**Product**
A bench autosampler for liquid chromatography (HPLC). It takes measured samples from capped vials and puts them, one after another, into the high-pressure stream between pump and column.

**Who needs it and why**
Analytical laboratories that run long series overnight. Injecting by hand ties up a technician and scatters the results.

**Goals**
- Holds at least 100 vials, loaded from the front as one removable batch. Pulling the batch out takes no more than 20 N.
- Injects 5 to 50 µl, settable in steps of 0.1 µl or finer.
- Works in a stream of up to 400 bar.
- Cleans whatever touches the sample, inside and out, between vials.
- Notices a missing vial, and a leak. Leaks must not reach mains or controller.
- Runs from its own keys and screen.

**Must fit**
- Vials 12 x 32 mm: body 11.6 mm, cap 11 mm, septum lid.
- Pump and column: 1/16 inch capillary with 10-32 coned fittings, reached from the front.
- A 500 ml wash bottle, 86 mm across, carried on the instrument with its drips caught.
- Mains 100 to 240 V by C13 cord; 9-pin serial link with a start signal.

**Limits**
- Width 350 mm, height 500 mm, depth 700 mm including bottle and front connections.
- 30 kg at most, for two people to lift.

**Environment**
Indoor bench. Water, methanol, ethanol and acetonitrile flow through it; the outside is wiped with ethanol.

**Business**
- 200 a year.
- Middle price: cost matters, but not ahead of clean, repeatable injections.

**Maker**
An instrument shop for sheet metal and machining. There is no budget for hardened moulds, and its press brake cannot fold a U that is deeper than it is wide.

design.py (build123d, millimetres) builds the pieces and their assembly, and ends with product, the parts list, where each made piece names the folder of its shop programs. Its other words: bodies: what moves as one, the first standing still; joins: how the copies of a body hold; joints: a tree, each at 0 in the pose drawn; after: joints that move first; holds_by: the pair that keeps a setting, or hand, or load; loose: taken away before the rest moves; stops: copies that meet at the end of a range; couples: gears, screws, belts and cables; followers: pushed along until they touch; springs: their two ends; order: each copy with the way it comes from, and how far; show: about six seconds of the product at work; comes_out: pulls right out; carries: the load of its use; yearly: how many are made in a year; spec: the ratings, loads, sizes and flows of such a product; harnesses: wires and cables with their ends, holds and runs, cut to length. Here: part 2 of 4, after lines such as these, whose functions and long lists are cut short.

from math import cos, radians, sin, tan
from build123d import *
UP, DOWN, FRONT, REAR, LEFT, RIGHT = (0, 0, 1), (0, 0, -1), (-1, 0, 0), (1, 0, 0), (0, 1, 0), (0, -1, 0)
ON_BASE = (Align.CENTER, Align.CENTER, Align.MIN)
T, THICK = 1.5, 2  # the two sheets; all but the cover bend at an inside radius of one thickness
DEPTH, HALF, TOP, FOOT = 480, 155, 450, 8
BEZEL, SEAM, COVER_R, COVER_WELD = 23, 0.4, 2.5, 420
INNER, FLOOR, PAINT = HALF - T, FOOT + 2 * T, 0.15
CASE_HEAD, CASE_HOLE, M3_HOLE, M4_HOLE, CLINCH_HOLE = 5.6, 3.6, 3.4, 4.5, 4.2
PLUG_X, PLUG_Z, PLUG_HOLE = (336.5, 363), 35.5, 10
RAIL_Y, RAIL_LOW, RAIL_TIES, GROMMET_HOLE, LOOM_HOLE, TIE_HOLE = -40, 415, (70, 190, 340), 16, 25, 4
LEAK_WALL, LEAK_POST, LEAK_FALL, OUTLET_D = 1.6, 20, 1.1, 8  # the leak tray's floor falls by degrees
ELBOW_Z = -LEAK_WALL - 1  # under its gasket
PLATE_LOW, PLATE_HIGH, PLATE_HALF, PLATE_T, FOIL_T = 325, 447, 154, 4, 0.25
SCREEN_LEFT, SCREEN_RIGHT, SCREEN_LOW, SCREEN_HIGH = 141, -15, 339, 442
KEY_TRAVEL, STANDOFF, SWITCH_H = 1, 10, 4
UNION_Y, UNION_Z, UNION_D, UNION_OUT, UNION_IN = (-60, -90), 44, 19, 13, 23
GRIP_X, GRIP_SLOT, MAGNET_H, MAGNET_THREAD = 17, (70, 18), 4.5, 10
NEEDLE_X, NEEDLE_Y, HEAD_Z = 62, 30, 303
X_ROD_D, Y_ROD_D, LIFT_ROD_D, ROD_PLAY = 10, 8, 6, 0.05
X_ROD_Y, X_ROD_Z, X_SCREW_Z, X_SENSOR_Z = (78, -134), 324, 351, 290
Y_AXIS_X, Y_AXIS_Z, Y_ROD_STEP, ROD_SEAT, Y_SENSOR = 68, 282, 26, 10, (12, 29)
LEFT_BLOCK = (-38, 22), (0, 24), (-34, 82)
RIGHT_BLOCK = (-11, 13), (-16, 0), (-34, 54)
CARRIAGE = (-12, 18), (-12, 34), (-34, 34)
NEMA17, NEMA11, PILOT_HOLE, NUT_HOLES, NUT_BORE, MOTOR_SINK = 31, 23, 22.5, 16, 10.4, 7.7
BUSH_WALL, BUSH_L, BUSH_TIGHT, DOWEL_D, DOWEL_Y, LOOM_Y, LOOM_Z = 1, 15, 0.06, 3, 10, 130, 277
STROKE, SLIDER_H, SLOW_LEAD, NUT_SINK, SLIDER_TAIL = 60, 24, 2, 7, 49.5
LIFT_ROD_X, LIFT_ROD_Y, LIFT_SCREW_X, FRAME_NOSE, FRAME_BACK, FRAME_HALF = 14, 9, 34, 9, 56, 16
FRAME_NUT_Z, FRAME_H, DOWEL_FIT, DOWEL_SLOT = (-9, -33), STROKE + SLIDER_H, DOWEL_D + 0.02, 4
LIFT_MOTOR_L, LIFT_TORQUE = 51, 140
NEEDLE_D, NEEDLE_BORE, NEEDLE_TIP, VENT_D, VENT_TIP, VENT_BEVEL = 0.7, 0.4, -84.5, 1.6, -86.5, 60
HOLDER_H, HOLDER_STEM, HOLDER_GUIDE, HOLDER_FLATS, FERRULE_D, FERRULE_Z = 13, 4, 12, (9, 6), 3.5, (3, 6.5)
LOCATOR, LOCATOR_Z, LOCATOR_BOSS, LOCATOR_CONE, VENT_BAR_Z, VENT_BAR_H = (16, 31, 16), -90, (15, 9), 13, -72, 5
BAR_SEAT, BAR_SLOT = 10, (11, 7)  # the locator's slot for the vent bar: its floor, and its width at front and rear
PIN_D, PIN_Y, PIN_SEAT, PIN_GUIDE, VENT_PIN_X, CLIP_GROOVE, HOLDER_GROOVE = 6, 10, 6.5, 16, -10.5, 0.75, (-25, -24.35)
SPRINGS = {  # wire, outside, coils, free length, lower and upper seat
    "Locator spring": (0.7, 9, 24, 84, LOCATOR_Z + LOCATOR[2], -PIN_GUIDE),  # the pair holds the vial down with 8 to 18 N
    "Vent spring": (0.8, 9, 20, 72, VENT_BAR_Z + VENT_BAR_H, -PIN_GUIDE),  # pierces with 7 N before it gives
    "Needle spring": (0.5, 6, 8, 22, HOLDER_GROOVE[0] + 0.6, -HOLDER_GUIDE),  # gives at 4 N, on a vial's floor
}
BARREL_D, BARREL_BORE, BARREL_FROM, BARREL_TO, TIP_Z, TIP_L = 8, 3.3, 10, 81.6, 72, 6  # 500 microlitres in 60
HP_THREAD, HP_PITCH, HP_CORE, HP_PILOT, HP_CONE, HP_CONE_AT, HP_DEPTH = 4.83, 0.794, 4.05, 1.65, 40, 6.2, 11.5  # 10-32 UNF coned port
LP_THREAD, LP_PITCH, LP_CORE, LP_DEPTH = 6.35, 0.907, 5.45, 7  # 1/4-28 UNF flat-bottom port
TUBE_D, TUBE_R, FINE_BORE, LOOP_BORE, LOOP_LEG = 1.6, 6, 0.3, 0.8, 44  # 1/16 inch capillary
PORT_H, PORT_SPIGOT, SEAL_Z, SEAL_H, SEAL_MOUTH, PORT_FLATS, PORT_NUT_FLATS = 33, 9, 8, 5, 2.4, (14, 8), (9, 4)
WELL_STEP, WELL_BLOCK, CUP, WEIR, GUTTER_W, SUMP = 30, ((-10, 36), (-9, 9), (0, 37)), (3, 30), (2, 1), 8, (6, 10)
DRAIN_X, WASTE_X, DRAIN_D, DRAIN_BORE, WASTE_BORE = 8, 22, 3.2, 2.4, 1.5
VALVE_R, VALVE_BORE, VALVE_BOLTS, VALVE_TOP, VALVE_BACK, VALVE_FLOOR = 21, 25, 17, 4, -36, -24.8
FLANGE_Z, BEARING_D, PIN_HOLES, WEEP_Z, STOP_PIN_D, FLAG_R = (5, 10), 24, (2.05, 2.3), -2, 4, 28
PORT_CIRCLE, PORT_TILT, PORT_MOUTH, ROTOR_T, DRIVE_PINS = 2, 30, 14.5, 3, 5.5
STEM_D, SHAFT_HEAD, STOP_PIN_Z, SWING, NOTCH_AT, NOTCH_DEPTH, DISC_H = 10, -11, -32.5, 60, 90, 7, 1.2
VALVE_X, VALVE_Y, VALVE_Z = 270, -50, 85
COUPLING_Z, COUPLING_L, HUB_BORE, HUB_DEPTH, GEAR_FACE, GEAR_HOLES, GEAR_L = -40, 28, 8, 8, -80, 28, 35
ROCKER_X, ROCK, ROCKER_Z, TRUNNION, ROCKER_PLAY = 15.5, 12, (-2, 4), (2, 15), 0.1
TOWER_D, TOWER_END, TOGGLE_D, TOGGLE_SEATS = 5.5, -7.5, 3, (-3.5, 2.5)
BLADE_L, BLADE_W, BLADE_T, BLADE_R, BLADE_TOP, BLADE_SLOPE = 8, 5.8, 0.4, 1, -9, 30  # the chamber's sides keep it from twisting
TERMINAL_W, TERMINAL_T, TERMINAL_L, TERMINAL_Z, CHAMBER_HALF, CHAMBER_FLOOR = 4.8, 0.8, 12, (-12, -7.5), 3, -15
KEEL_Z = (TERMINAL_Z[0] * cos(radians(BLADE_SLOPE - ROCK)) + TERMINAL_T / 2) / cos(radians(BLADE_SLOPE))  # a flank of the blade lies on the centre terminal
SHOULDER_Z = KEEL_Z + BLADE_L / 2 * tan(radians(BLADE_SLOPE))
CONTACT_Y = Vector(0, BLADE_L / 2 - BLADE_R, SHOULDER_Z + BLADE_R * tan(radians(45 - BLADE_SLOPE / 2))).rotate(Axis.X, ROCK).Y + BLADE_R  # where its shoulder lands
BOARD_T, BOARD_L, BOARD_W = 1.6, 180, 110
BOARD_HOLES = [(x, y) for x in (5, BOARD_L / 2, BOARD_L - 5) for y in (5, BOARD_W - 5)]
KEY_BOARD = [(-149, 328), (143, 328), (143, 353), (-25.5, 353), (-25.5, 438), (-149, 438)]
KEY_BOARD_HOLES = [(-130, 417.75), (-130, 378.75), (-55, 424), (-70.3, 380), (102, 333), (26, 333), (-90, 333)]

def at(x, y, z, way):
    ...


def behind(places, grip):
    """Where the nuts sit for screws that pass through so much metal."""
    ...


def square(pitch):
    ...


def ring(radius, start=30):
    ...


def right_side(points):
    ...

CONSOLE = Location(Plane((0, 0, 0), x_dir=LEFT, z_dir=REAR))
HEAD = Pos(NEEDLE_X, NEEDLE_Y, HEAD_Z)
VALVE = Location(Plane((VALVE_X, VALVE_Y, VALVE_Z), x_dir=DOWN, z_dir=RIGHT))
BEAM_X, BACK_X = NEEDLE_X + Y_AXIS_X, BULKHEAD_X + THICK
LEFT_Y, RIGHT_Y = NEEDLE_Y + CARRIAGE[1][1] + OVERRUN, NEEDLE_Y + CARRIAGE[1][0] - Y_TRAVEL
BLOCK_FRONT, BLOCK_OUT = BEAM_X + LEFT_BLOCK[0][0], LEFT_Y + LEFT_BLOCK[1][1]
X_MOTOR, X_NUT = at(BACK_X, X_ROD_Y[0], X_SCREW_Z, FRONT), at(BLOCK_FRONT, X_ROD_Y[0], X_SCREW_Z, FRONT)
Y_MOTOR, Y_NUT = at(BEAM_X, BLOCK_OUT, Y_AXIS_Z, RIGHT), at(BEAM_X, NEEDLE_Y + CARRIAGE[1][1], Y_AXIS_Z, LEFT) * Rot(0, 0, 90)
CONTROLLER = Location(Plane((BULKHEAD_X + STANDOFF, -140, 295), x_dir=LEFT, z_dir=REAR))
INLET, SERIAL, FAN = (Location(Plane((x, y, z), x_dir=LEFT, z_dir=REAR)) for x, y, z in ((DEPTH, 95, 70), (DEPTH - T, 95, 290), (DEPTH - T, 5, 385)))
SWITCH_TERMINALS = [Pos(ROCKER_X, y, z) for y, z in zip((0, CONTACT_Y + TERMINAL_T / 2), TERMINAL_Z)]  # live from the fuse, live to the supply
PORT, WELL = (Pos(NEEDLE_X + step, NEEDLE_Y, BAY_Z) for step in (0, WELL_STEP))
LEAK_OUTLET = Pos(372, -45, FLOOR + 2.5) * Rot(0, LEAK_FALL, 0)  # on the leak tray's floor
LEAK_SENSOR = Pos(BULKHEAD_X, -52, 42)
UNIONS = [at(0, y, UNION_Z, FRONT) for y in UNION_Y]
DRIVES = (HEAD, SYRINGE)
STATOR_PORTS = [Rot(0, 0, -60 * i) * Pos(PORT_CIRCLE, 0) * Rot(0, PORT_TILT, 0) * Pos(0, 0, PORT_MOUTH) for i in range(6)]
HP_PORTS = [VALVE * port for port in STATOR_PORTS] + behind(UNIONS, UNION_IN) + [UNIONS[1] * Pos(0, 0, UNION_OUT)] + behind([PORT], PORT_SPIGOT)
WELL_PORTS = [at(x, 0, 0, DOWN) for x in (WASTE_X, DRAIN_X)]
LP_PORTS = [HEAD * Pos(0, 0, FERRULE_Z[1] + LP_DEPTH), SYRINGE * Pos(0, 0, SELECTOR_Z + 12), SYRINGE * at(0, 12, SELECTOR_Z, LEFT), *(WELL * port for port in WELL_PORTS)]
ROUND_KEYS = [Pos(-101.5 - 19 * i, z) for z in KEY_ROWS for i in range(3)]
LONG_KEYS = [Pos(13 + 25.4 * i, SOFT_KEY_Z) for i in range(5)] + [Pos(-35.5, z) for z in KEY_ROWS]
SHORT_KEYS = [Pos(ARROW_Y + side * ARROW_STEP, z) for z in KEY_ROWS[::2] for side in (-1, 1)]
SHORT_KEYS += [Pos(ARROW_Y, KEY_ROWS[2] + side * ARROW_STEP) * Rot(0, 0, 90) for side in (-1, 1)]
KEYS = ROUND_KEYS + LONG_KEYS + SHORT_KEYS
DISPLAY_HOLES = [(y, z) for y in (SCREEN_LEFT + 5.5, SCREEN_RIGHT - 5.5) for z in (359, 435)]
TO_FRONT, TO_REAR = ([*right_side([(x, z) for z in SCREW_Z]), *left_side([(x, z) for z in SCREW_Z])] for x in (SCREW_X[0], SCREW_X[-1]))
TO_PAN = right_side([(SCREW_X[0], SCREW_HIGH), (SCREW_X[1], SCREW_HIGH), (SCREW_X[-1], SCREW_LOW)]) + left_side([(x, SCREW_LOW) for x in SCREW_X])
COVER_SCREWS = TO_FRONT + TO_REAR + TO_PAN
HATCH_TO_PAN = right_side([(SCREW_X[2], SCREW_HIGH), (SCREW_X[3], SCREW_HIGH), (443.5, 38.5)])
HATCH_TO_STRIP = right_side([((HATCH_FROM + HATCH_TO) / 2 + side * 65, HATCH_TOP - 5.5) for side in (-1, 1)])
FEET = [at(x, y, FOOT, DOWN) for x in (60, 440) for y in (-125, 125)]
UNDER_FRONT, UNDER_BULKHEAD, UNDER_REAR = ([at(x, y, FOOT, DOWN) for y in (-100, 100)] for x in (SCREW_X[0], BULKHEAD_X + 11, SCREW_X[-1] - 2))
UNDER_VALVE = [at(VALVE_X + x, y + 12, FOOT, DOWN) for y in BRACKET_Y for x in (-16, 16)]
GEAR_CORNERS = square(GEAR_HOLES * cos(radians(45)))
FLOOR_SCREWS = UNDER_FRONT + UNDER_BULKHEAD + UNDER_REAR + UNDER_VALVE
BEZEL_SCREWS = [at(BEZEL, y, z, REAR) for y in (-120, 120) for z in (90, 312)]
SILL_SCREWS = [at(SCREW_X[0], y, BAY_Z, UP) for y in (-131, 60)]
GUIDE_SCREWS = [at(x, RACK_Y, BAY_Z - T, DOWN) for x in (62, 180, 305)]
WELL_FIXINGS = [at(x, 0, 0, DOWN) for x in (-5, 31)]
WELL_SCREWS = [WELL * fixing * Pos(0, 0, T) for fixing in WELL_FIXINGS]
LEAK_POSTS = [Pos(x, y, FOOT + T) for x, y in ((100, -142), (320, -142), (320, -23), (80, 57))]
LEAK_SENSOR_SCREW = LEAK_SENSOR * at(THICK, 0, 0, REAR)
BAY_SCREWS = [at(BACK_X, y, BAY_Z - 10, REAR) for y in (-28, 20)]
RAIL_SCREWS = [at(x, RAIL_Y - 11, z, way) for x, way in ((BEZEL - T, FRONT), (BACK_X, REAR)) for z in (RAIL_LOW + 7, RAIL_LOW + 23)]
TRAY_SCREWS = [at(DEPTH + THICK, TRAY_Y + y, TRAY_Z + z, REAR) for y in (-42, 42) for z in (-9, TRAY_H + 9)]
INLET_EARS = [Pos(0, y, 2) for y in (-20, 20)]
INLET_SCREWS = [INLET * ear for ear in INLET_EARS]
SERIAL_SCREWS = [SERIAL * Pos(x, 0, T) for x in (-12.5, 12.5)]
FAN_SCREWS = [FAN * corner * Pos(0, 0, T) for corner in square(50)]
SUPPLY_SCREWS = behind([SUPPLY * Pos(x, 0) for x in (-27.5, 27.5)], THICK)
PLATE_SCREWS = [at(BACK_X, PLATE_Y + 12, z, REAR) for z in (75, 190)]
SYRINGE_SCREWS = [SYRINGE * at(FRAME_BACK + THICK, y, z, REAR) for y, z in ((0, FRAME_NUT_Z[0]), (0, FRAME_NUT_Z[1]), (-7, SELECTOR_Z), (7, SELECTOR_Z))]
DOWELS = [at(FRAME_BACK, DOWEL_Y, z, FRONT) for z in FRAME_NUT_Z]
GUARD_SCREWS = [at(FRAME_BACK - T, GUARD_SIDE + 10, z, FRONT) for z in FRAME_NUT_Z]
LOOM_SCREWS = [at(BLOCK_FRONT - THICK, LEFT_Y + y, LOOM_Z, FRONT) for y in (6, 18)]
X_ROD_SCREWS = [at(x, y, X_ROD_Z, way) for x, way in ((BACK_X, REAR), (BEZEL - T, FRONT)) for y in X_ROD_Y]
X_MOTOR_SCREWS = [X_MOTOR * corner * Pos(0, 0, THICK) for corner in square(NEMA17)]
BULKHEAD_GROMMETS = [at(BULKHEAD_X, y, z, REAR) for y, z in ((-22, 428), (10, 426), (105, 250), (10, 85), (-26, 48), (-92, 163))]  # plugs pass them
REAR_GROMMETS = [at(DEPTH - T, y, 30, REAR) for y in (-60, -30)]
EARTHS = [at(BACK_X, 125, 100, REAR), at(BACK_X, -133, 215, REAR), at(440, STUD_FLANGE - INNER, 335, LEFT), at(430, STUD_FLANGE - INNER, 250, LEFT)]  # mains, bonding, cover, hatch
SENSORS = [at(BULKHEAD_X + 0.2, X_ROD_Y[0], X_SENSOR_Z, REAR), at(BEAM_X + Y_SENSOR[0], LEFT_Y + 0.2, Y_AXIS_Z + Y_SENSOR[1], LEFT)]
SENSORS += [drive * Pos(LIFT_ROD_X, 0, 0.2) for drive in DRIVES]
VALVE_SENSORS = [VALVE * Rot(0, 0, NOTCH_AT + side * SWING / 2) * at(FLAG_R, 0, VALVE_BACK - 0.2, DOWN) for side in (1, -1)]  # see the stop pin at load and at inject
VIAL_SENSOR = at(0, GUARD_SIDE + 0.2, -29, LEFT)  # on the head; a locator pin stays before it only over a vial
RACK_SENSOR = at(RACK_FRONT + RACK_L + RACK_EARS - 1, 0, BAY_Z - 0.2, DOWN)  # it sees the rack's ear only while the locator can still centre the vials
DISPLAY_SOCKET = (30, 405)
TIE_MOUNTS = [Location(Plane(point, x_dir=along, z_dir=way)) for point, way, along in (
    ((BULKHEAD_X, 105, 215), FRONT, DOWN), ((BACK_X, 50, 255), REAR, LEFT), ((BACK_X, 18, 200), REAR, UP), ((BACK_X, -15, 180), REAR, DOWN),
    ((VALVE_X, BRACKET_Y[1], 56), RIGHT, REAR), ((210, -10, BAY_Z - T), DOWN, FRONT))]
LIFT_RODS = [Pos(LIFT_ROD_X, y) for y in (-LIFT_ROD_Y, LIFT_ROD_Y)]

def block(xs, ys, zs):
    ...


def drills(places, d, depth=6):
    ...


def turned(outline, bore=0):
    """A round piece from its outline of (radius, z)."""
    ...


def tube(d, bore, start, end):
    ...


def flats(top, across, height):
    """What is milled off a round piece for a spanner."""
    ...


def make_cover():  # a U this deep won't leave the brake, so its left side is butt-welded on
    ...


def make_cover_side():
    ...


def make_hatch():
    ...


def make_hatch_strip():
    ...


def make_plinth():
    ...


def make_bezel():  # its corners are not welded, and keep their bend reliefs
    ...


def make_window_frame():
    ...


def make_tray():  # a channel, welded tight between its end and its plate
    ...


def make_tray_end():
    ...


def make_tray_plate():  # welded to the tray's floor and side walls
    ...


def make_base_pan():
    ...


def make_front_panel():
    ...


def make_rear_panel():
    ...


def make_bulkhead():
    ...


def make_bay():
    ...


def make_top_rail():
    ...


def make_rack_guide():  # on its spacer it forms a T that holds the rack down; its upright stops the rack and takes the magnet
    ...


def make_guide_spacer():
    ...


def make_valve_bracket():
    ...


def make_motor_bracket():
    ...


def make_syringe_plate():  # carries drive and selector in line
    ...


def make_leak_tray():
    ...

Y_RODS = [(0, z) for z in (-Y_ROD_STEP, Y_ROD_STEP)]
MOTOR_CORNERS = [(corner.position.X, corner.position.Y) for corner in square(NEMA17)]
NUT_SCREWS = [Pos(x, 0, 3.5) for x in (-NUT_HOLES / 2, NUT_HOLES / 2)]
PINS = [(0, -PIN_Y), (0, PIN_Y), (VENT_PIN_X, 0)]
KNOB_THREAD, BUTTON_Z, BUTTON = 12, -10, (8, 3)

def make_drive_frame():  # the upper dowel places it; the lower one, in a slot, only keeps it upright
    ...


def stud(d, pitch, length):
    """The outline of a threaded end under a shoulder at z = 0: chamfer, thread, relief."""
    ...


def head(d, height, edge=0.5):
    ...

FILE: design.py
def coned_port():
    cone = (HP_CORE - HP_PILOT) / 2 / tan(radians(HP_CONE / 2))
    return turned([(HP_PILOT / 2, -HP_DEPTH), (HP_PILOT / 2, -HP_CONE_AT - cone), (HP_CORE / 2, -HP_CONE_AT), (HP_CORE / 2, -5), (HP_THREAD / 2, -5), (HP_THREAD / 2, 1)])


def flat_port():
    return turned([(LP_CORE / 2, -LP_DEPTH), (LP_CORE / 2, 1.4 - LP_DEPTH), (LP_THREAD / 2, 1.4 - LP_DEPTH), (LP_THREAD / 2, 0)])


STEM_R = (HOLDER_STEM - ROD_PLAY) / 2
HOLDER = [(STEM_R, HOLDER_GROOVE[0] - 1), *[(r, HOLDER_GROOVE[i]) for r, i in ((STEM_R, 0), (1.6, 0), (1.6, 1), (STEM_R, 1))], (STEM_R, 0), *head(10, HOLDER_H)]
HOLDER_BORE, KNOB_H, KNOB_STUD, KNOB_BORE, PLUNGER_D, SPIGOT_D, SPIGOT_PITCH, SPIGOT_L = 1.7, 7, 8, 5, 2.5, 2, 0.4, 4
NEEDLE = [(NEEDLE_D / 2 - 0.05, NEEDLE_TIP), (NEEDLE_D / 2, NEEDLE_TIP + 1), (NEEDLE_D / 2, FERRULE_Z[1])]
KNOB = stud(KNOB_THREAD, 1, KNOB_STUD) + head(16, KNOB_H)
PLUNGER = [(PLUNGER_D / 2, BUTTON_Z), (PLUNGER_D / 2, TIP_Z), *[(r, TIP_Z - z) for r, z in stud(SPIGOT_D, SPIGOT_PITCH, SPIGOT_L)[::-1]]]
LAND, WAIST = BARREL_BORE / 2 + 0.025, BARREL_BORE / 2 - 0.1  # two narrow lands seal, at about 12 N of drag
TIP = [(LAND, 0), (LAND, 0.8), (WAIST, 0.8), (WAIST, 4.8), (LAND, 4.8), (LAND, TIP_L - 0.4), (BARREL_BORE / 2 - 0.2, TIP_L)]
SOCKET, HEAD_BORE, HEAD_H, SEAL_FLANGE, SEAL_FITTED, SEAL_PLUG = 9, 2.5, 10.5, 0.45, 0.4, 3
SYRINGE_HEAD = [(2.4, -LP_DEPTH - 0.5), (2.4, 1.5 - LP_DEPTH), (LP_THREAD / 2, 2.3 - LP_DEPTH), *stud(LP_THREAD, LP_PITCH, LP_DEPTH)[2:], *head(12, HEAD_H)]
SYRINGE_SEAL = [(LAND - 0.2, -SEAL_PLUG), (LAND, 0.4 - SEAL_PLUG), (LAND, 0), (BARREL_D / 2, 0), (BARREL_D / 2, SEAL_FLANGE)]
SYRINGE_SEAL += [(HEAD_BORE / 2 + r, SEAL_FLANGE + z) for r, z in ((0.025, 0), (0.025, SEAL_PLUG - 0.4), (-0.175, SEAL_PLUG))]
LOCATOR_PIN_Z = LOCATOR_Z + LOCATOR[2] - PIN_SEAT


def make_needle_holder():  # its 1/4-28 port takes the needle tube, whose fitting squeezes the needle's ferrule
    with BuildPart() as holder:
        add(turned(HOLDER, HOLDER_BORE))
        add([Pos(0, 0, HOLDER_H) * flat_port(), tube(FERRULE_D, 0, *FERRULE_Z), *flats(HOLDER_H, *HOLDER_FLATS)], mode=Mode.SUBTRACT)
    return holder.part


def make_sample_needle():  # 22 gauge, with a blunt, coned tip that spreads the port's seal; it stays inside the vent needle until that has pierced
    return turned(NEEDLE, NEEDLE_BORE)


def make_needle_ferrule():  # it stands proud of the port's floor, and the fitting closes it on the needle
    return tube(FERRULE_D - 0.05, NEEDLE_D, *FERRULE_Z)


def make_vent_needle():  # air reaches the vial through the gap round the sample needle
    with BuildPart() as needle:
        add(tube(VENT_D, 1, VENT_TIP - 3, VENT_BAR_Z + VENT_BAR_H - 1))
        split(bisect_by=Plane((0, 0, VENT_TIP), z_dir=(-sin(radians(VENT_BEVEL)), 0, cos(radians(VENT_BEVEL)))))
    return needle.part


def make_vent_bar():  # it stops on the locator, and the sample needle goes on alone
    with BuildPart() as bar:
        with BuildSketch() as plan:
            Polygon((VENT_PIN_X - 5.5, -6), (3.5, -3), (3.5, 3), (VENT_PIN_X - 5.5, 6), align=None)
            fillet(plan.vertices(), 2)
        extrude(amount=VENT_BAR_H)
        with Locations((0, 0, VENT_BAR_H)):
            CounterSinkHole((VENT_D + 0.05) / 2, 1.8, counter_sink_angle=90)
        with Locations((VENT_PIN_X, 0, VENT_BAR_H)):
            Hole((PIN_D + 0.1) / 2)
    return bar.part


def make_locator():  # over an empty pocket its boss sinks between the neighbouring vials; its cone centres the cap and strips the vial off the vent needle
    end, front, rear = (size / 2 for size in (LOCATOR[0], *BAR_SLOT))
    with BuildPart() as foot:
        with BuildSketch(Plane.XY.offset(LOCATOR_BOSS[1])):
            RectangleRounded(*LOCATOR[:2], 3)
        extrude(amount=LOCATOR[2] - LOCATOR_BOSS[1])
        Cylinder(LOCATOR_BOSS[0] / 2, LOCATOR_BOSS[1], align=ON_BASE)
        with BuildSketch(Plane.XY.offset(BAR_SEAT)):
            Polygon((-end, -front), (end, -rear), (end, rear), (-end, front), align=None)
        extrude(amount=LOCATOR[2], mode=Mode.SUBTRACT)
        with Locations(at(0, 0, 0, DOWN)):
            CounterSinkHole(1, LOCATOR_CONE / 2, counter_sink_angle=90)
        add(drills([Pos(x, y, LOCATOR[2]) for x, y in PINS[:2]], PIN_D - 0.1, LOCATOR[2] - LOCATOR_BOSS[1]), mode=Mode.SUBTRACT)
    return foot.part


def clipped_pin(foot):
    return [(PIN_D / 2, foot), (PIN_D / 2, 0), (2, 0), (2, CLIP_GROOVE), (PIN_D / 2, CLIP_GROOVE), (PIN_D / 2, 2)]


def make_locator_pin():  # knurled where it is pressed in
    return turned(clipped_pin(LOCATOR_PIN_Z))


def make_vent_pin():
    return turned(clipped_pin(VENT_BAR_Z))


def coil(name):
    wire, outside, _, _, low, high = SPRINGS[name]
    return tube(outside, outside - 2 * wire, 0, high - low)


def make_locator_spring():
    return coil("Locator spring")


def make_vent_spring():
    return coil("Vent spring")


def make_needle_spring():
    return coil("Needle spring")


def make_plunger_knob():  # knurled; it clamps the button wherever the barrel has centred it
    return turned(KNOB, KNOB_BORE)


def make_plunger_button():
    return tube(BUTTON[0], PLUNGER_D + 0.05, 0, BUTTON[1])


def make_plunger():  # its M2 end screws into the tip
    return turned(PLUNGER)


def make_plunger_tip():
    return turned(TIP) - [tube(SPIGOT_D, 0, 0, SPIGOT_L + 0.3), tube(SPIGOT_D - SPIGOT_PITCH, 0, 0, SPIGOT_L + 1)]


def make_barrel():  # its bore is honed
    return tube(BARREL_D, BARREL_BORE, BARREL_FROM, BARREL_TO)


def make_syringe_seal():  # tight in the bores of barrel and head and squeezed between them, it keeps the solvent from their bond
    return turned(SYRINGE_SEAL, 1)


def make_syringe_head():  # knurled; its 1/4-28 nose seals on the floor of the selector's port
    return turned(SYRINGE_HEAD, HEAD_BORE) - tube(BARREL_D + 0.1, 0, HEAD_H - SOCKET, HEAD_H)


# Unions, injection port and wash well

UNION = stud(10, 1, UNION_IN) + head(UNION_D, UNION_OUT, 1)
PORT_BODY = stud(10, 1, PORT_SPIGOT) + head(16, PORT_H)
UNION_BORE, PORT_BORE, PORT_THREAD, PORT_NUT_Z = 0.5, 6.8, 18.5, PORT_H + 1
PORT_NUT_L = PORT_NUT_Z - SEAL_Z - SEAL_H
PORT_NUT_THREAD = 17.5
PORT_NUT = [(3.2, -PORT_NUT_L), (3.2, -PORT_NUT_THREAD - 0.8), (4, -PORT_NUT_THREAD), *stud(8, 1.25, PORT_NUT_THREAD)[2:], *head(11, 4)]


def make_union():  # a 10-32 coned port at each end; the inner one lies behind the front panel, where a spanner has room
    with BuildPart() as union:
        add(turned(UNION, UNION_BORE))
        add([Pos(0, 0, UNION_OUT) * coned_port(), at(0, 0, -UNION_IN, DOWN) * coned_port()], mode=Mode.SUBTRACT)
    return union.part


def make_port_body():
    with BuildPart() as body:
        add(turned(PORT_BODY, 0.8))
        add([tube(PORT_BORE, 0, SEAL_Z, PORT_H), tube(8, 0, PORT_H - PORT_THREAD, PORT_H), at(0, 0, -PORT_SPIGOT, DOWN) * coned_port()], mode=Mode.SUBTRACT)
        add(flats(PORT_H, *PORT_FLATS), mode=Mode.SUBTRACT)
    return body.part


def make_port_seal():  # its cone leads the needle in; the nut presses it on the floor and round the needle
    with BuildPart() as seal:
        add(tube(PORT_BORE - 0.05, 0, 0, SEAL_H))
        with Locations((0, 0, SEAL_H)):
            CounterSinkHole((NEEDLE_D - 0.05) / 2, SEAL_MOUTH / 2, counter_sink_angle=60)
    return seal.part


def make_port_nut():
    with BuildPart() as nut:
        add(turned(PORT_NUT, 2))
        with Locations((0, 0, 4)):
            CounterSinkHole(1, 2.5, counter_sink_angle=90)
        add(flats(4, *PORT_NUT_FLATS), mode=Mode.SUBTRACT)
    return nut.part


def make_wash_well():  # solvent rises round both needles in the cup and spills into the gutter, where the valve's waste ends level with the port's seal
    top = WELL_BLOCK[2][1]
    with BuildPart() as well:
        add(block(*WELL_BLOCK))
        fillet(well.edges().filter_by(Axis.Z), 3)
        with Locations((0, 0, top)):
            CounterSinkHole(CUP[0] / 2, 2.5, CUP[1], counter_sink_angle=90)
        for ends, width, floor in (((0, DRAIN_X), WEIR[0], top - WEIR[1]), ((DRAIN_X, WASTE_X), GUTTER_W, SEAL_Z + SEAL_H)):
            with BuildSketch(Plane.XY.offset(floor)):
                SlotCenterPoint((sum(ends) / 2, 0), (ends[1], 0), width)
            extrude(amount=top, mode=Mode.SUBTRACT)
        add(Pos(DRAIN_X, 0) * tube(SUMP[0], 0, SUMP[1], top), mode=Mode.SUBTRACT)
        for port, bore in zip(WELL_PORTS, (WASTE_BORE, DRAIN_BORE)):
            add([port * flat_port(), *drills([port], bore, top)], mode=Mode.SUBTRACT)
        add(drills(WELL_FIXINGS, 3, 9), mode=Mode.SUBTRACT)
    return well.part


# The injection valve, from its seal face

MOUTH_R, MOUTH_Z = PORT_CIRCLE + PORT_MOUTH * sin(radians(PORT_TILT)), PORT_MOUTH * cos(radians(PORT_TILT))
STATOR = [(3.25, 0), (3.25, 0.5), (VALVE_BORE / 2 - 0.03, 0.5), (VALVE_BORE / 2 - 0.03, FLANGE_Z[0]), (VALVE_R, FLANGE_Z[0]), (VALVE_R, FLANGE_Z[1]), (13, FLANGE_Z[1])]
STATOR += [(r, MOUTH_Z + (MOUTH_R - r) * tan(radians(PORT_TILT))) for r in (13, 5)]
SHAFT_R, RING_ROOT, RING_Z, BOLT_DEPTH, GROOVE = VALVE_BORE / 2 - 0.1, 10.85, -7, 13, (1, 0.3)
VALVE_CAVITY = [(VALVE_BORE / 2 + 0.5, VALVE_TOP), (VALVE_BORE / 2, VALVE_TOP - 1.5), (VALVE_BORE / 2, VALVE_FLOOR)]  # with the O-ring's lead-in
WEEP = at(VALVE_R, 0, WEEP_Z, REAR)
STATOR_BOLTS, STATOR_JACKS = ([Pos(0, 0, FLANGE_Z[1]) * place for place in ring(VALVE_BOLTS, start)] for start in (30, 90))
SHAFT = [(HUB_BORE / 2, COUPLING_Z - HUB_DEPTH), (HUB_BORE / 2, COUPLING_Z + 1), (STEM_D / 2 - 0.03, COUPLING_Z + 1), (STEM_D / 2 - 0.03, SHAFT_HEAD), (SHAFT_R, SHAFT_HEAD), (SHAFT_R, RING_Z - 1.4), (RING_ROOT, RING_Z - 1.4)]
SHAFT += [(RING_ROOT, RING_Z + 1.4), (SHAFT_R, RING_Z + 1.4), (SHAFT_R, -ROTOR_T)]
GROOVE_ARCS = [Edge.make_circle(PORT_CIRCLE, start_angle=end - SWING, end_angle=end) for end in (120, 240, 360)]
STOP_PIN = Rot(0, 0, NOTCH_AT + SWING / 2) * at(0, 0, STOP_PIN_Z, REAR)
NOTCH = [(0, 0)] + [(30 * cos(radians(NOTCH_AT + a)), 30 * sin(radians(NOTCH_AT + a))) for a in (-SWING / 2, SWING / 2)]


def make_stator():  # six 10-32 coned ports; three set screws hold it off the body, and so set the load on the rotor seal
    with BuildPart() as stator:
        add(turned(STATOR))
        with Locations(STATOR_PORTS):
            add([coned_port(), tube(0.5, 0, -PORT_MOUTH - 0.5, -HP_DEPTH)], mode=Mode.SUBTRACT)
        add(drills(STATOR_BOLTS, M4_HOLE) + drills(STATOR_JACKS, 4), mode=Mode.SUBTRACT)
    return stator.part


def make_rotor_seal():  # three grooves join the ports in pairs; its blind holes take the pins one way up only
    with BuildPart() as seal:
        add(tube(16, 0, -ROTOR_T, 0))
        with BuildSketch():
            for arc in GROOVE_ARCS:
                SlotArc(arc, GROOVE[0])
        extrude(amount=-GROOVE[1], mode=Mode.SUBTRACT)
        add(drills(behind(ring(DRIVE_PINS), ROTOR_T), *PIN_HOLES), mode=Mode.SUBTRACT)
    return seal.part


def make_valve_shaft():
    with BuildPart() as shaft:
        add(turned(SHAFT))
        add(drills([Pos(0, 0, -ROTOR_T) * pin for pin in ring(DRIVE_PINS)], 1.98, 4.5), mode=Mode.SUBTRACT)
        add(drills([STOP_PIN * Pos(0, 0, STEM_D / 2)], STOP_PIN_D - 0.02, STEM_D), mode=Mode.SUBTRACT)
    return shaft.part


def make_valve_body():  # the flanks of its notch stop the cross pin at load and at inject; seepage drips from its weep hole
    with BuildPart() as body:
        add(tube(2 * VALVE_R, STEM_D, VALVE_BACK, VALVE_TOP))
        add([turned(VALVE_CAVITY), *drills([WEEP], 2, 10)], mode=Mode.SUBTRACT)
        with BuildSketch(Plane.XY.offset(VALVE_BACK)):
            Polygon(*NOTCH, align=None)
            offset(amount=STOP_PIN_D / 2)
        extrude(amount=NOTCH_DEPTH, mode=Mode.SUBTRACT)
        with Locations([Pos(0, 0, z) * bolt for z in (VALVE_BACK, VALVE_TOP) for bolt in ring(VALVE_BOLTS)]):
            Hole(2, BOLT_DEPTH)
    return body.part


# Capillaries: corner points. Each end bottoms in its port

def out_of(port, distance):
    return tuple((HP_PORTS[port] * Pos(0, 0, distance)).position)


def line(start, end, straight, *corners):
    return [out_of(start, -HP_DEPTH), out_of(start, 20), *corners, out_of(end, straight), out_of(end, -HP_DEPTH)]


CAPILLARIES = {
    "pump": line(0, 6, 60, (VALVE_X - 15, -82, 36)),
    "column": line(1, 7, 200),
    "port": line(3, 9, 25, (VALVE_X - 15, -80, 125)),
    "outlet": [out_of(8, -HP_DEPTH), out_of(8, 15), (-25, -58, 46), (-12, -5, 66), (-9, 30, 105), (-9, 58, 195), (25, 62, 225), (52, 79, 253)],  # its free end is for the column
}


def drawn_tube(path, bore=FINE_BORE):
    with BuildPart() as piece:
        with BuildSketch(Plane(path @ 0, z_dir=path % 0)):
            Circle(TUBE_D / 2)
            Circle(bore / 2, mode=Mode.SUBTRACT)
        sweep(path=path)
    return piece.part


def capillary(name):
    return Wire(FilletPolyline(*CAPILLARIES[name], radius=TUBE_R).edges())


def make_pump_line():
    return drawn_tube(capillary("pump"))


def make_column_line():
    return drawn_tube(capillary("column"))


def make_port_line():
    return drawn_tube(capillary("port"))


def make_outlet_line():
    return drawn_tube(capillary("outlet"))


def loop_path():
    first, last = ([out_of(port, -HP_DEPTH), out_of(port, LOOP_LEG - PORT_MOUTH)] for port in (2, 5))
    with BuildLine() as path:
        leg = Line(*first)
        TangentArc(first[1], last[1], tangent=leg % 1)
        Line(*last[::-1])
    return path.wire()


def make_sample_loop():  # 100 microlitres
    return drawn_tube(loop_path(), LOOP_BORE)


# Bare boards

def make_controller_board():
    with BuildPart() as board:
        Box(BOARD_L, BOARD_W, BOARD_T, align=Align.MIN)
        with Locations(BOARD_HOLES):
            Hole(1.6)
    return board.part


def make_key_board():
    with BuildPart() as board:
        with BuildSketch() as plan:
            Polygon(*KEY_BOARD, align=None)
            fillet(plan.vertices(), 1)
        extrude(amount=BOARD_T)
        with Locations(KEY_BOARD_HOLES):
            Hole(1.6)
    return board.part


# Bought parts, to their outside sizes

def cross(z):
    return [Pos(0, 0, z) * Box(*size, 3) for size in ((2.8, 0.7), (0.7, 2.8))]


def make_case_screw():  # ISO 7047 M3x6
    with BuildPart() as screw:
        with BuildSketch(Plane.XZ):
            with BuildLine():
                Polyline((0, 0.7), (0, -6), (1.5, -6), (1.5, 1.5 - CASE_HEAD / 2), (CASE_HEAD / 2, 0))
                RadiusArc((CASE_HEAD / 2, 0), (0, 0.7), -6)
            make_face()
        revolve(axis=Axis.Z)
        add(cross(0.7), mode=Mode.SUBTRACT)
    return screw.part


def make_pan_screw(d, length):  # ISO 7045
    r, h = {3: (2.8, 2.4), 4: (4, 3.1)}[d]
    return turned([(d / 2, -length), (d / 2, 0), (r, 0), (r, 0.45 * h), (0.6 * r, h)]) - cross(h)


def hexagon(flats, start, end, bore=0):
    return Pos(0, 0, start) * extrude(RegularPolygon(flats / 2, 6, major_radius=False) - ([Circle(bore / 2)] if bore else []), end - start)


def make_cap_screw(d, length):  # ISO 4762
    r, key = {2.5: (2.25, 2), 3: (2.75, 2.5), 4: (3.5, 3)}[d]
    return turned([(d / 2, -length), (d / 2, 0), (r, 0), (r, d)]) - hexagon(key, 0.45 * d, d)


def make_clinch_nut():
    return turned([(CLINCH_HOLE / 2, -0.9), (CLINCH_HOLE / 2, 0), (3.15, 0), (3.15, 1.5)], 3)


def make_foot():
    return turned([(10, 0), (8.5, FOOT)], M3_HOLE) - tube(7.5, 0, 3, FOOT)


def make_plug():
    barb = PLUG_HOLE / 2 + 0.4
    shell = turned([(barb - 0.8, -6), (barb, -T - 0.6), (barb, -T), (PLUG_HOLE / 2, -T), (PLUG_HOLE / 2, 0), (6.5, 0), (6.5, 0.3), (5.5, 0.8)])
    return shell - [tube(PLUG_HOLE - 2, 0, -6, 0), block((-0.6, 0.6), (-6, 6), (-6, 0)), block((-6, 6), (-0.6, 0.6), (-6, 0))]


def make_grommet(hole, t):
    r = hole / 2
    return turned([(r, -2), (r + 1.2, 0), (r, 0), (r, t), (r + 2, t), (r + 2, t + 2)], hole - 4)


def make_clip(groove, outside, t):  # DIN 6799
    return tube(outside, groove, 0, t) - block((0, outside), (-0.41 * groove, 0.41 * groove), (0, t))


def make_leak_outlet():
    return turned([(OUTLET_D / 2, -6), (OUTLET_D / 2, 0), (7, 0), (7, 0.3), (5, 0.8)], 4)


def make_leak_elbow():  # the waste hose goes on under the case
    barb = at(0, 0, -9.5, REAR)
    return tube(13, 0, -12, ELBOW_Z) + barb * tube(5, 0, 0, 20) - [tube(OUTLET_D, 0, -6.5, 0), tube(4, 0, -11, 0), barb * tube(3, 0, 0, 20)]


def make_leak_sensor():  # its probe ends just over the tray's floor
    return block((-18, 0), (-6, 6), (-7, 7)) + Pos(-14, 0) * tube(5, 0, FLOOR + 3 - LEAK_SENSOR.position.Z, 0) - drills([at(0, 0, 0, REAR)], 3, 8)


def make_pot_magnet():
    return tube(10, 0, -MAGNET_H, 0) - turned([(M3_HOLE / 2, -MAGNET_H), (M3_HOLE / 2, -1.86), (3.56, 0)])


def make_tie_mount():
    return block((-9.5, 9.5), (-9.5, 9.5), (0, 1.2)) + block((-4, 4), (-2.5, 2.5), (1.2, 4)) - block((-2, 2), (-2.5, 2.5), (1.2, 2.8))


def make_stepper(size, length, holes, thread, depth):
    with BuildPart() as motor:
        Box(size, size, length, align=(Align.CENTER, Align.CENTER, Align.MAX))
        chamfer(motor.edges().filter_by(Axis.Z), size / 14)
        Cylinder(11, THICK, align=ON_BASE)
        add(drills(square(holes), thread, depth) + drills([Pos(0, 0, THICK)], 5.05, 20), mode=Mode.SUBTRACT)
    return motor.part


def make_lead_screw(d, length):
    return turned([(2.5, -17.9), (2.5, THICK + 0.1), (d / 2, THICK + 0.1), (d / 2, length)])


def make_lead_nut(d, length):
    return turned([(5.1, -length), (5.1, 0), (11, 0), (11, 3.5)], d) - drills(NUT_SCREWS, M3_HOLE, 3.5)


def make_bush(d):  # as sold; its bore closes to size in the H7 seat
    return tube(d + 2 * BUSH_WALL + BUSH_TIGHT, d + BUSH_TIGHT, -BUSH_L, 0)


def make_stop_collar():  # DIN 705 A10
    return tube(20, X_ROD_D, 0, 10) - drills([at(10, 0, 5, REAR)], 5)


def make_gear_motor():  # NEMA 17 behind a planetary gearbox of 36
    with BuildPart() as motor:
        add(block((-21, 21), (-21, 21), (-GEAR_L - 34, -GEAR_L)))
        chamfer(motor.edges().filter_by(Axis.Z), 3)
        add(turned([(18, -GEAR_L), (18, 0), (11, 0), (11, THICK)]))
        add(drills(GEAR_CORNERS, 3, 5) + drills([Pos(0, 0, THICK)], HUB_BORE + 0.05, 17), mode=Mode.SUBTRACT)
    return motor.part


def make_coupling():
    return tube(25, 0, -COUPLING_L, 0) - drills([Pos(), at(0, 0, -COUPLING_L, DOWN)], HUB_BORE, HUB_DEPTH + 0.6)


def make_disc_spring():  # DIN 2093 A20, 1.55 high when free
    with BuildPart() as disc:
        with BuildSketch(Plane.XZ):
            Polygon((10, -DISC_H / 2), (10, 1.1 - DISC_H / 2), (5.1, DISC_H / 2), (5.1, DISC_H / 2 - 1.1), align=None)
        revolve(axis=Axis.Z)
    return disc.part


def make_fitting_nut():
    return turned([(1.8, -5.3), (HP_THREAD / 2, -4.8), (HP_THREAD / 2, 3)], HP_PILOT) + hexagon(6.35, 3, 7.5, HP_PILOT)


def make_ferrule():
    seat = [(r, -HP_CONE_AT - (HP_CORE / 2 - r) / tan(radians(HP_CONE / 2))) for r in (1, 1.85)]
    return turned([*seat, (1.85, -5.3)], TUBE_D)


def make_finger_fitting():
    return make_ferrule() + turned([(1.8, -5.3), (HP_THREAD / 2, -4.8), (HP_THREAD / 2, 3), (4.5, 3), (4.5, 11)], TUBE_D)


def make_tube_fitting(bore):
    return turned([(2.25, -LP_DEPTH), (2.25, -5), (LP_THREAD / 2, -5), (LP_THREAD / 2, 2), (4, 2), (4, 11)], bore)


def make_selector():
    with BuildPart() as valve:
        Box(24, 24, 24)
        add(at(0, 0, 0, REAR) * tube(24, 0, 12, FRAME_BACK))
        add([at(*(12 * Vector(way)), way) * flat_port() for way in (UP, DOWN, LEFT)], mode=Mode.SUBTRACT)
        add(drills([at(FRAME_BACK, y, 0, REAR) for y in (-7, 7)], 3, 8), mode=Mode.SUBTRACT)
    return valve.part


def make_key(outline):
    with BuildPart() as cap:
        with BuildSketch(Plane.XY.offset(-PLATE_T - 3)):
            add(outline)
        extrude(amount=PLATE_T + 3 + STANDOFF - SWITCH_H - KEY_TRAVEL)
        fillet(cap.edges().group_by(Axis.Z)[0], 1)
        add(tube(3, 0, 0, STANDOFF - 2))
    return cap.part


def make_key_switch():
    return block((-3, 3), (-3, 3), (STANDOFF - SWITCH_H, STANDOFF)) - tube(3.05, 0, 0, STANDOFF - 2 + KEY_TRAVEL)


def make_display():
    with BuildPart() as display:
        add(block((SCREEN_RIGHT - 9.5, SCREEN_LEFT + 9.5), (354, 440), (STANDOFF, STANDOFF + BOARD_T)))
        add(block((SCREEN_RIGHT + 1, SCREEN_LEFT - 1), (354, 440), (0.3, STANDOFF)))
        add(Pos(*DISPLAY_SOCKET, STANDOFF + BOARD_T) * block((-6.2, 6.2), (-2.9, 2.9), (0, 7)))
        add([block((0, 126), (360, 434), (0, 1)), *drills([Pos(y, z, STANDOFF + BOARD_T) for y, z in DISPLAY_HOLES], 3.2)], mode=Mode.SUBTRACT)
    return display.part


def make_supply():  # its screws may go in by 3 at most
    return block((-48.5, 48.5), (-49.5, 49.5), (0, 30)) - drills([at(x, 0, 0, DOWN) for x in (-27.5, 27.5)], 3, 4)

def make_inlet():  # IEC 60320 C14
    with BuildPart() as inlet:
        add([block((-24, 24), (-14, 14), (-28, 0)), block((-26, 26), (-16, 16), (0, 2)), block((-7, 7), (-24.5, 24.5), (0, 2))])
        add([block((-22, 2.5), (-8.5, 8.5), (-15, 2)), block((9, 22), (-9, 9), (-6, 2)), block((4.5, 7), (-9, 9), (1, 2))], mode=Mode.SUBTRACT)
        with Locations((ROCKER_X, 0)):
            add(block((-CHAMBER_HALF, CHAMBER_HALF), (-CONTACT_Y, CONTACT_Y + TERMINAL_T), (CHAMBER_FLOOR, 0)), mode=Mode.SUBTRACT)
            Cylinder((TRUNNION[0] + ROCKER_PLAY) / 2, TRUNNION[1] + 4 * ROCKER_PLAY, rotation=(0, 90, 0), mode=Mode.SUBTRACT)
        add(drills(INLET_EARS, M3_HOLE) + [place * make_switch_terminal() for place in SWITCH_TERMINALS], mode=Mode.SUBTRACT)
        add([block((x - 1, x + 1), (y - 2, y + 2), (-15, reach)) for x, y, reach in ((-16.75, -2, -3), (-2.75, -2, -3), (-9.75, 2, 0))])
    return inlet.part


def make_rocker():
    with BuildPart() as rocker:
        add([block((-6.4, 6.4), (-8, 8), ROCKER_Z), tube(TOWER_D, 0, TOWER_END, 0)])
        Cylinder(TRUNNION[0] / 2, TRUNNION[1], rotation=(0, 90, 0))
        add(tube(TOGGLE_D + ROCKER_PLAY, 0, TOWER_END, TOGGLE_SEATS[1]), mode=Mode.SUBTRACT)
    return rocker.part


def keel(inset):
    """The V of the contact blade, or of the plunger's foot inside it."""
    with BuildPart() as wedge:
        with BuildSketch(Plane.YZ) as side:
            Polygon((-BLADE_L / 2, 0), (-BLADE_L / 2, SHOULDER_Z), (0, KEEL_Z), (BLADE_L / 2, SHOULDER_Z), (BLADE_L / 2, 0), align=None)
            fillet(side.vertices(), BLADE_R)
            if inset:
                offset(amount=-inset)
        extrude(amount=BLADE_W / 2, both=True)
        split(bisect_by=Plane.XY.offset(BLADE_TOP), keep=Keep.BOTTOM)
    return wedge.part


def make_rocker_plunger():
    return keel(BLADE_T) + tube(TOGGLE_D, 0, BLADE_TOP, TOGGLE_SEATS[0])


def make_contact_blade():  # silver-plated and greased; it clicks over the centre terminal and lands on the outer one
    return keel(0) - keel(BLADE_T)


def make_switch_terminal():  # silver-plated; its way on through the housing is left out
    with BuildPart() as terminal:
        with BuildSketch(Plane.YZ), Locations((0, (TERMINAL_T - TERMINAL_L) / 2)):
            SlotOverall(TERMINAL_L, TERMINAL_T, rotation=90)
        extrude(amount=TERMINAL_W / 2, both=True)
    return terminal.part


def make_serial_socket():
    shell = block((-15.5, 15.5), (-6.2, 6.2), (-5, 0)) + block((-8.5, 8.5), (-4.2, 4.2), (-9, 6))
    return shell - drills([Pos(x, 0) for x in (-12.5, 12.5)], 3, 5)


def make_fan():
    with BuildPart() as fan:
        add(block((-30, 30), (-30, 30), (-15, 0)))
        add([tube(57, 26, -15, 0), *drills(square(50), 3.5, 15)], mode=Mode.SUBTRACT)
        with Locations((0, 0, -7.5)), PolarLocations(20.5, 7):
            Box(17, 12, 1, rotation=(35, 0, 0))
    return fan.part


def make_vial():  # vial 12x32
    return turned([(5.8, 0), (5.8, 22), (4.3, 24.5), (4.3, 26), (5.5, 26), (5.5, 32)]) - turned([(4.8, 1), (4.8, 21.5), (3, 24.5), (3, 30), (0.85, 30), (0.85, 31), (2.5, 31), (2.5, 32)])


# Every repeated copy, by the name of its piece

CONSOLE_SCREWS = [CONSOLE * Pos(y, z, STANDOFF + BOARD_T) for y, z in DISPLAY_HOLES + KEY_BOARD_HOLES]
LIFT_NUTS = [drive * Pos(LIFT_SCREW_X, 0, -NUT_SINK) for drive in DRIVES]
LIFT_MOTORS = [drive * at(LIFT_SCREW_X, 0, THICK, DOWN) for drive in DRIVES]
PLACES = {
    "Pan nut": behind(TO_PAN + HATCH_TO_PAN, 2 * T + PAINT) + behind(FEET, 2 * T),
    "Front nut": behind(TO_FRONT, 2 * T + PAINT) + behind(SILL_SCREWS, 2 * T) + behind(UNDER_FRONT, 3 * T),
    "Rear nut": behind(TO_REAR, 2 * T + PAINT) + behind(UNDER_REAR, 3 * T) + behind(INLET_SCREWS + TRAY_SCREWS, THICK + T),
    "Bulkhead nut": behind(UNDER_BULKHEAD, 2 * T + THICK),
    "Bracket nut": behind(UNDER_VALVE, 2 * T + THICK),
    "Bay nut": behind(BAY_SCREWS, T + THICK),
    "Plate nut": behind(PLATE_SCREWS, 2 * THICK),
    "Rail nut": behind(RAIL_SCREWS[:2], T + THICK) + behind(RAIL_SCREWS[2:], 2 * THICK),
    "Strip nut": behind(HATCH_TO_STRIP, 2 * T),
    "Frame nut": [drive * at(FRAME_BACK - THICK, 0, z, FRONT) for drive in DRIVES for z in FRAME_NUT_Z],
    "Bezel bush": behind(BEZEL_SCREWS, T),
    "Console standoff": [CONSOLE * Pos(y, z) for y, z in DISPLAY_HOLES + KEY_BOARD_HOLES],
    "Board standoff": [CONTROLLER * Pos(x, y, -STANDOFF) for x, y in BOARD_HOLES],
    "Cover screw": COVER_SCREWS,
    "Hatch screw": HATCH_TO_PAN + HATCH_TO_STRIP,
    "Bay screw": SILL_SCREWS,
    "Guide screw": GUIDE_SCREWS,
    "Well screw": WELL_SCREWS,
    "Leak tray post": LEAK_POSTS,
    "Leak tray screw": [post * Pos(0, 0, LEAK_POST + LEAK_WALL) for post in LEAK_POSTS],
    "Foot": FEET,
    "Foot screw": [foot * Pos(0, 0, 3) for foot in FEET],
    "Floor screw": FLOOR_SCREWS,
    "Supply screw": SUPPLY_SCREWS,
    "Bulkhead screw": BAY_SCREWS + PLATE_SCREWS + [LEAK_SENSOR_SCREW],
    "Syringe screw": SYRINGE_SCREWS,
    "Rail screw": RAIL_SCREWS,
    "Bezel screw": BEZEL_SCREWS,
    "Rear screw": INLET_SCREWS + TRAY_SCREWS,
    "Switch terminal": [INLET * terminal for terminal in SWITCH_TERMINALS],
    "Jack post": SERIAL_SCREWS,
    "Fan screw": FAN_SCREWS,
    "Fan nut": behind(FAN_SCREWS, T + 15),
    "Console screw": CONSOLE_SCREWS,
    "Board screw": [CONTROLLER * Pos(x, y, BOARD_T) for x, y in BOARD_HOLES],
    "Plug": right_side([(x, PLUG_Z) for x in PLUG_X]),
    "Bulkhead grommet": BULKHEAD_GROMMETS,
    "Rear grommet": REAR_GROMMETS,
    "Tie mount": TIE_MOUNTS,
    "Earth stud": [face * Pos(0, 0, -THICK) for face in EARTHS[:2]],
    "Earth weld stud": EARTHS[2:],
    "Earth lock washer": EARTHS,
    "Earth nut": EARTHS,
    "Key switch": [CONSOLE * key for key in KEYS],
    "Round key": [CONSOLE * key for key in ROUND_KEYS],
    "Long key": [CONSOLE * key for key in LONG_KEYS],
    "Short key": [CONSOLE * key for key in SHORT_KEYS],
    "X rod": [at(BEZEL, y, X_ROD_Z, REAR) for y in X_ROD_Y],
    "X rod screw": X_ROD_SCREWS,
    "X motor screw": X_MOTOR_SCREWS,
    "Y rod": [at(BEAM_X, RIGHT_Y - ROD_SEAT, Y_AXIS_Z + z, LEFT) for _, z in Y_RODS],
    "Left rod screw": [at(BEAM_X, BLOCK_OUT, Y_AXIS_Z + z, LEFT) for _, z in Y_RODS],
    "Rod washer": [at(BEAM_X, RIGHT_Y + RIGHT_BLOCK[1][0], Y_AXIS_Z + z, RIGHT) for _, z in Y_RODS],
    "Right rod screw": [at(BEAM_X, RIGHT_Y + RIGHT_BLOCK[1][0] - 0.8, Y_AXIS_Z + z, RIGHT) for _, z in Y_RODS],
    "X bush": [at(BEAM_X + x, X_ROD_Y[0], X_ROD_Z, way) for x, way in zip(LEFT_BLOCK[0], (FRONT, REAR))],
    "Y bush": [at(BEAM_X, NEEDLE_Y + y, Y_AXIS_Z + z, way) for y, way in zip(CARRIAGE[1], (RIGHT, LEFT)) for _, z in Y_RODS],
    "Loom arm screw": LOOM_SCREWS,
    "Guard screw": [HEAD * screw for screw in GUARD_SCREWS],
    "Dowel": [drive * dowel * Pos(0, 0, -5) for drive in DRIVES for dowel in DOWELS],
    "Y motor screw": [at(BEAM_X + x, LEFT_Y + MOTOR_SINK, Y_AXIS_Z + z, RIGHT) for x, z in MOTOR_CORNERS],
    "Lead nut": [X_NUT, Y_NUT],
    "Lift nut": LIFT_NUTS,
    "Lead nut screw": [nut * screw for nut in (X_NUT, Y_NUT, *LIFT_NUTS) for screw in NUT_SCREWS],
    "Head screw": [HEAD * at(Y_AXIS_X + CARRIAGE[0][1], 0, z, REAR) for z in FRAME_NUT_Z],
    "Lift rod": [drive * rod * Pos(0, 0, -FRAME_H) for drive in DRIVES for rod in LIFT_RODS],
    "Lift rod screw": [drive * rod * end for drive in DRIVES for end in (at(0, 0, -FRAME_H - THICK, DOWN), Pos(0, 0, THICK)) for rod in LIFT_RODS],
    "Lift motor screw": [motor * corner * Pos(0, 0, THICK) for motor in LIFT_MOTORS for corner in square(NEMA11)],
    "Home sensor": SENSORS,
    "Valve sensor": VALVE_SENSORS,
    "Vial sensor": [HEAD * VIAL_SENSOR],
    "Rack sensor": [RACK_SENSOR],
    "Sensor nut": [sensor * Pos(0, 0, z - 0.2) for sensor, z in zip([*SENSORS, *VALVE_SENSORS, HEAD * VIAL_SENSOR, RACK_SENSOR], (THICK, LEFT_BLOCK[1][1], *[THICK] * 4, T, T))],
    "Locator pin": [HEAD * Pos(pin) for pin in PINS[:2]],
    "Pin clip": [HEAD * Pos(pin) for pin in PINS],
    **{name: [HEAD * Pos(x, y, SPRINGS[name][4]) for x, y in pins] for name, pins in zip(SPRINGS, (PINS[:2], PINS[2:], [(0, 0)]))},
    "Panel nut": behind([*UNIONS, PORT], T),
    "Ferrule": HP_PORTS[:9],
    "Fitting nut": HP_PORTS[:9],
    "Finger fitting": HP_PORTS[9:],
    "Tube fitting": LP_PORTS[:4],
    "Drain fitting": LP_PORTS[4:],
    "Drive pin": [VALVE * pin * Pos(0, 0, -ROTOR_T - 4) for pin in ring(DRIVE_PINS)],
    "Disc spring": [VALVE * Pos(0, 0, VALVE_FLOOR + DISC_H * (i + 0.5)) * Rot(180 * i, 0, 0) for i in range(4)],
    "Stator screw": [VALVE * bolt for bolt in STATOR_BOLTS],
    "Stator set screw": [VALVE * jack * Pos(0, 0, VALVE_TOP + 8 - FLANGE_Z[1]) for jack in STATOR_JACKS],
    "Valve screw": behind([VALVE * Pos(0, 0, VALVE_BACK) * bolt for bolt in ring(VALVE_BOLTS)], THICK),
    "Valve motor screw": [VALVE * corner * Pos(0, 0, GEAR_FACE + THICK) for corner in GEAR_CORNERS],
}


def placed(name, piece):
    return [place * piece for place in PLACES[name]]


if __name__ == "__main__":
    clinch_nut, case_screw, m3x8, m3x6 = make_clinch_nut(), make_case_screw(), make_pan_screw(3, 8), make_pan_screw(3, 6)
    nema17, nema11, m4x16 = make_stepper(42, 40, NEMA17, 3, 4.5), make_stepper(28, LIFT_MOTOR_L, NEMA11, 2.5, 3.5), make_cap_screw(4, 16)
    standoff, drive_frame, lift_screw = tube(CLINCH_HOLE, 3, 0, STANDOFF), make_drive_frame(), make_lead_screw(6, FRAME_H)
    union, sensor, grommet = make_union(), tube(5, 0, 0, 32), make_grommet(GROMMET_HOLE, T)
    assembly = Compound(children=[
        Location() * make_base_pan(),  # Base pan-1
        Location() * make_plinth(),  # Plinth-1
        Location() * make_cover(),  # Cover-1
        Location() * make_cover_side(),  # Cover side-1
        Location() * make_hatch(),  # Hatch-1
        Location() * make_hatch_strip(),  # Hatch strip-1
        Location() * make_bezel(),  # Bezel-1
        Location() * make_window_frame(),  # Window frame-1
        Location() * make_tray(),  # Tray-1
        Location() * make_tray_end(),  # Tray end-1
        Location() * make_tray_plate(),  # Tray plate-1
        Location() * make_front_panel(),  # Front panel-1
        Location() * make_rear_panel(),  # Rear panel-1
        Location() * make_bulkhead(),  # Bulkhead-1
        Location() * make_bay(),  # Bay-1
        Location() * make_top_rail(),  # Top rail-1
        Location() * make_rack_guide(),  # Rack guide-1
        Location() * make_guide_spacer(),  # Guide spacer-1
        Location() * make_valve_bracket(),  # Valve bracket-1
        Location() * make_motor_bracket(),  # Motor bracket-1
        Location() * make_syringe_plate(),  # Syringe plate-1
        Location() * make_leak_tray(),  # Leak tray-1
        *placed("Leak tray post", tube(CLINCH_HOLE, 3, 0, LEAK_POST)),  # Leak tray post
        *placed("Leak tray screw", m3x6),  # Leak tray screw
        LEAK_OUTLET * make_leak_outlet(),  # Leak outlet-1
        LEAK_OUTLET * tube(13, OUTLET_D, ELBOW_Z, -LEAK_WALL),  # Leak gasket-1
        LEAK_OUTLET * make_leak_elbow(),  # Leak elbow-1
        LEAK_SENSOR * make_leak_sensor(),  # Leak sensor-1
        *placed("Pan nut", clinch_nut),  # Pan nut
        *placed("Front nut", clinch_nut),  # Front nut
        *placed("Rear nut", clinch_nut),  # Rear nut
        *placed("Bulkhead nut", clinch_nut),  # Bulkhead nut
        *placed("Bracket nut", clinch_nut),  # Bracket nut
        *placed("Bay nut", clinch_nut),  # Bay nut
        *placed("Plate nut", clinch_nut),  # Plate nut
        *placed("Rail nut", clinch_nut),  # Rail nut
        *placed("Strip nut", clinch_nut),  # Strip nut
        *placed("Frame nut", clinch_nut),  # Frame nut
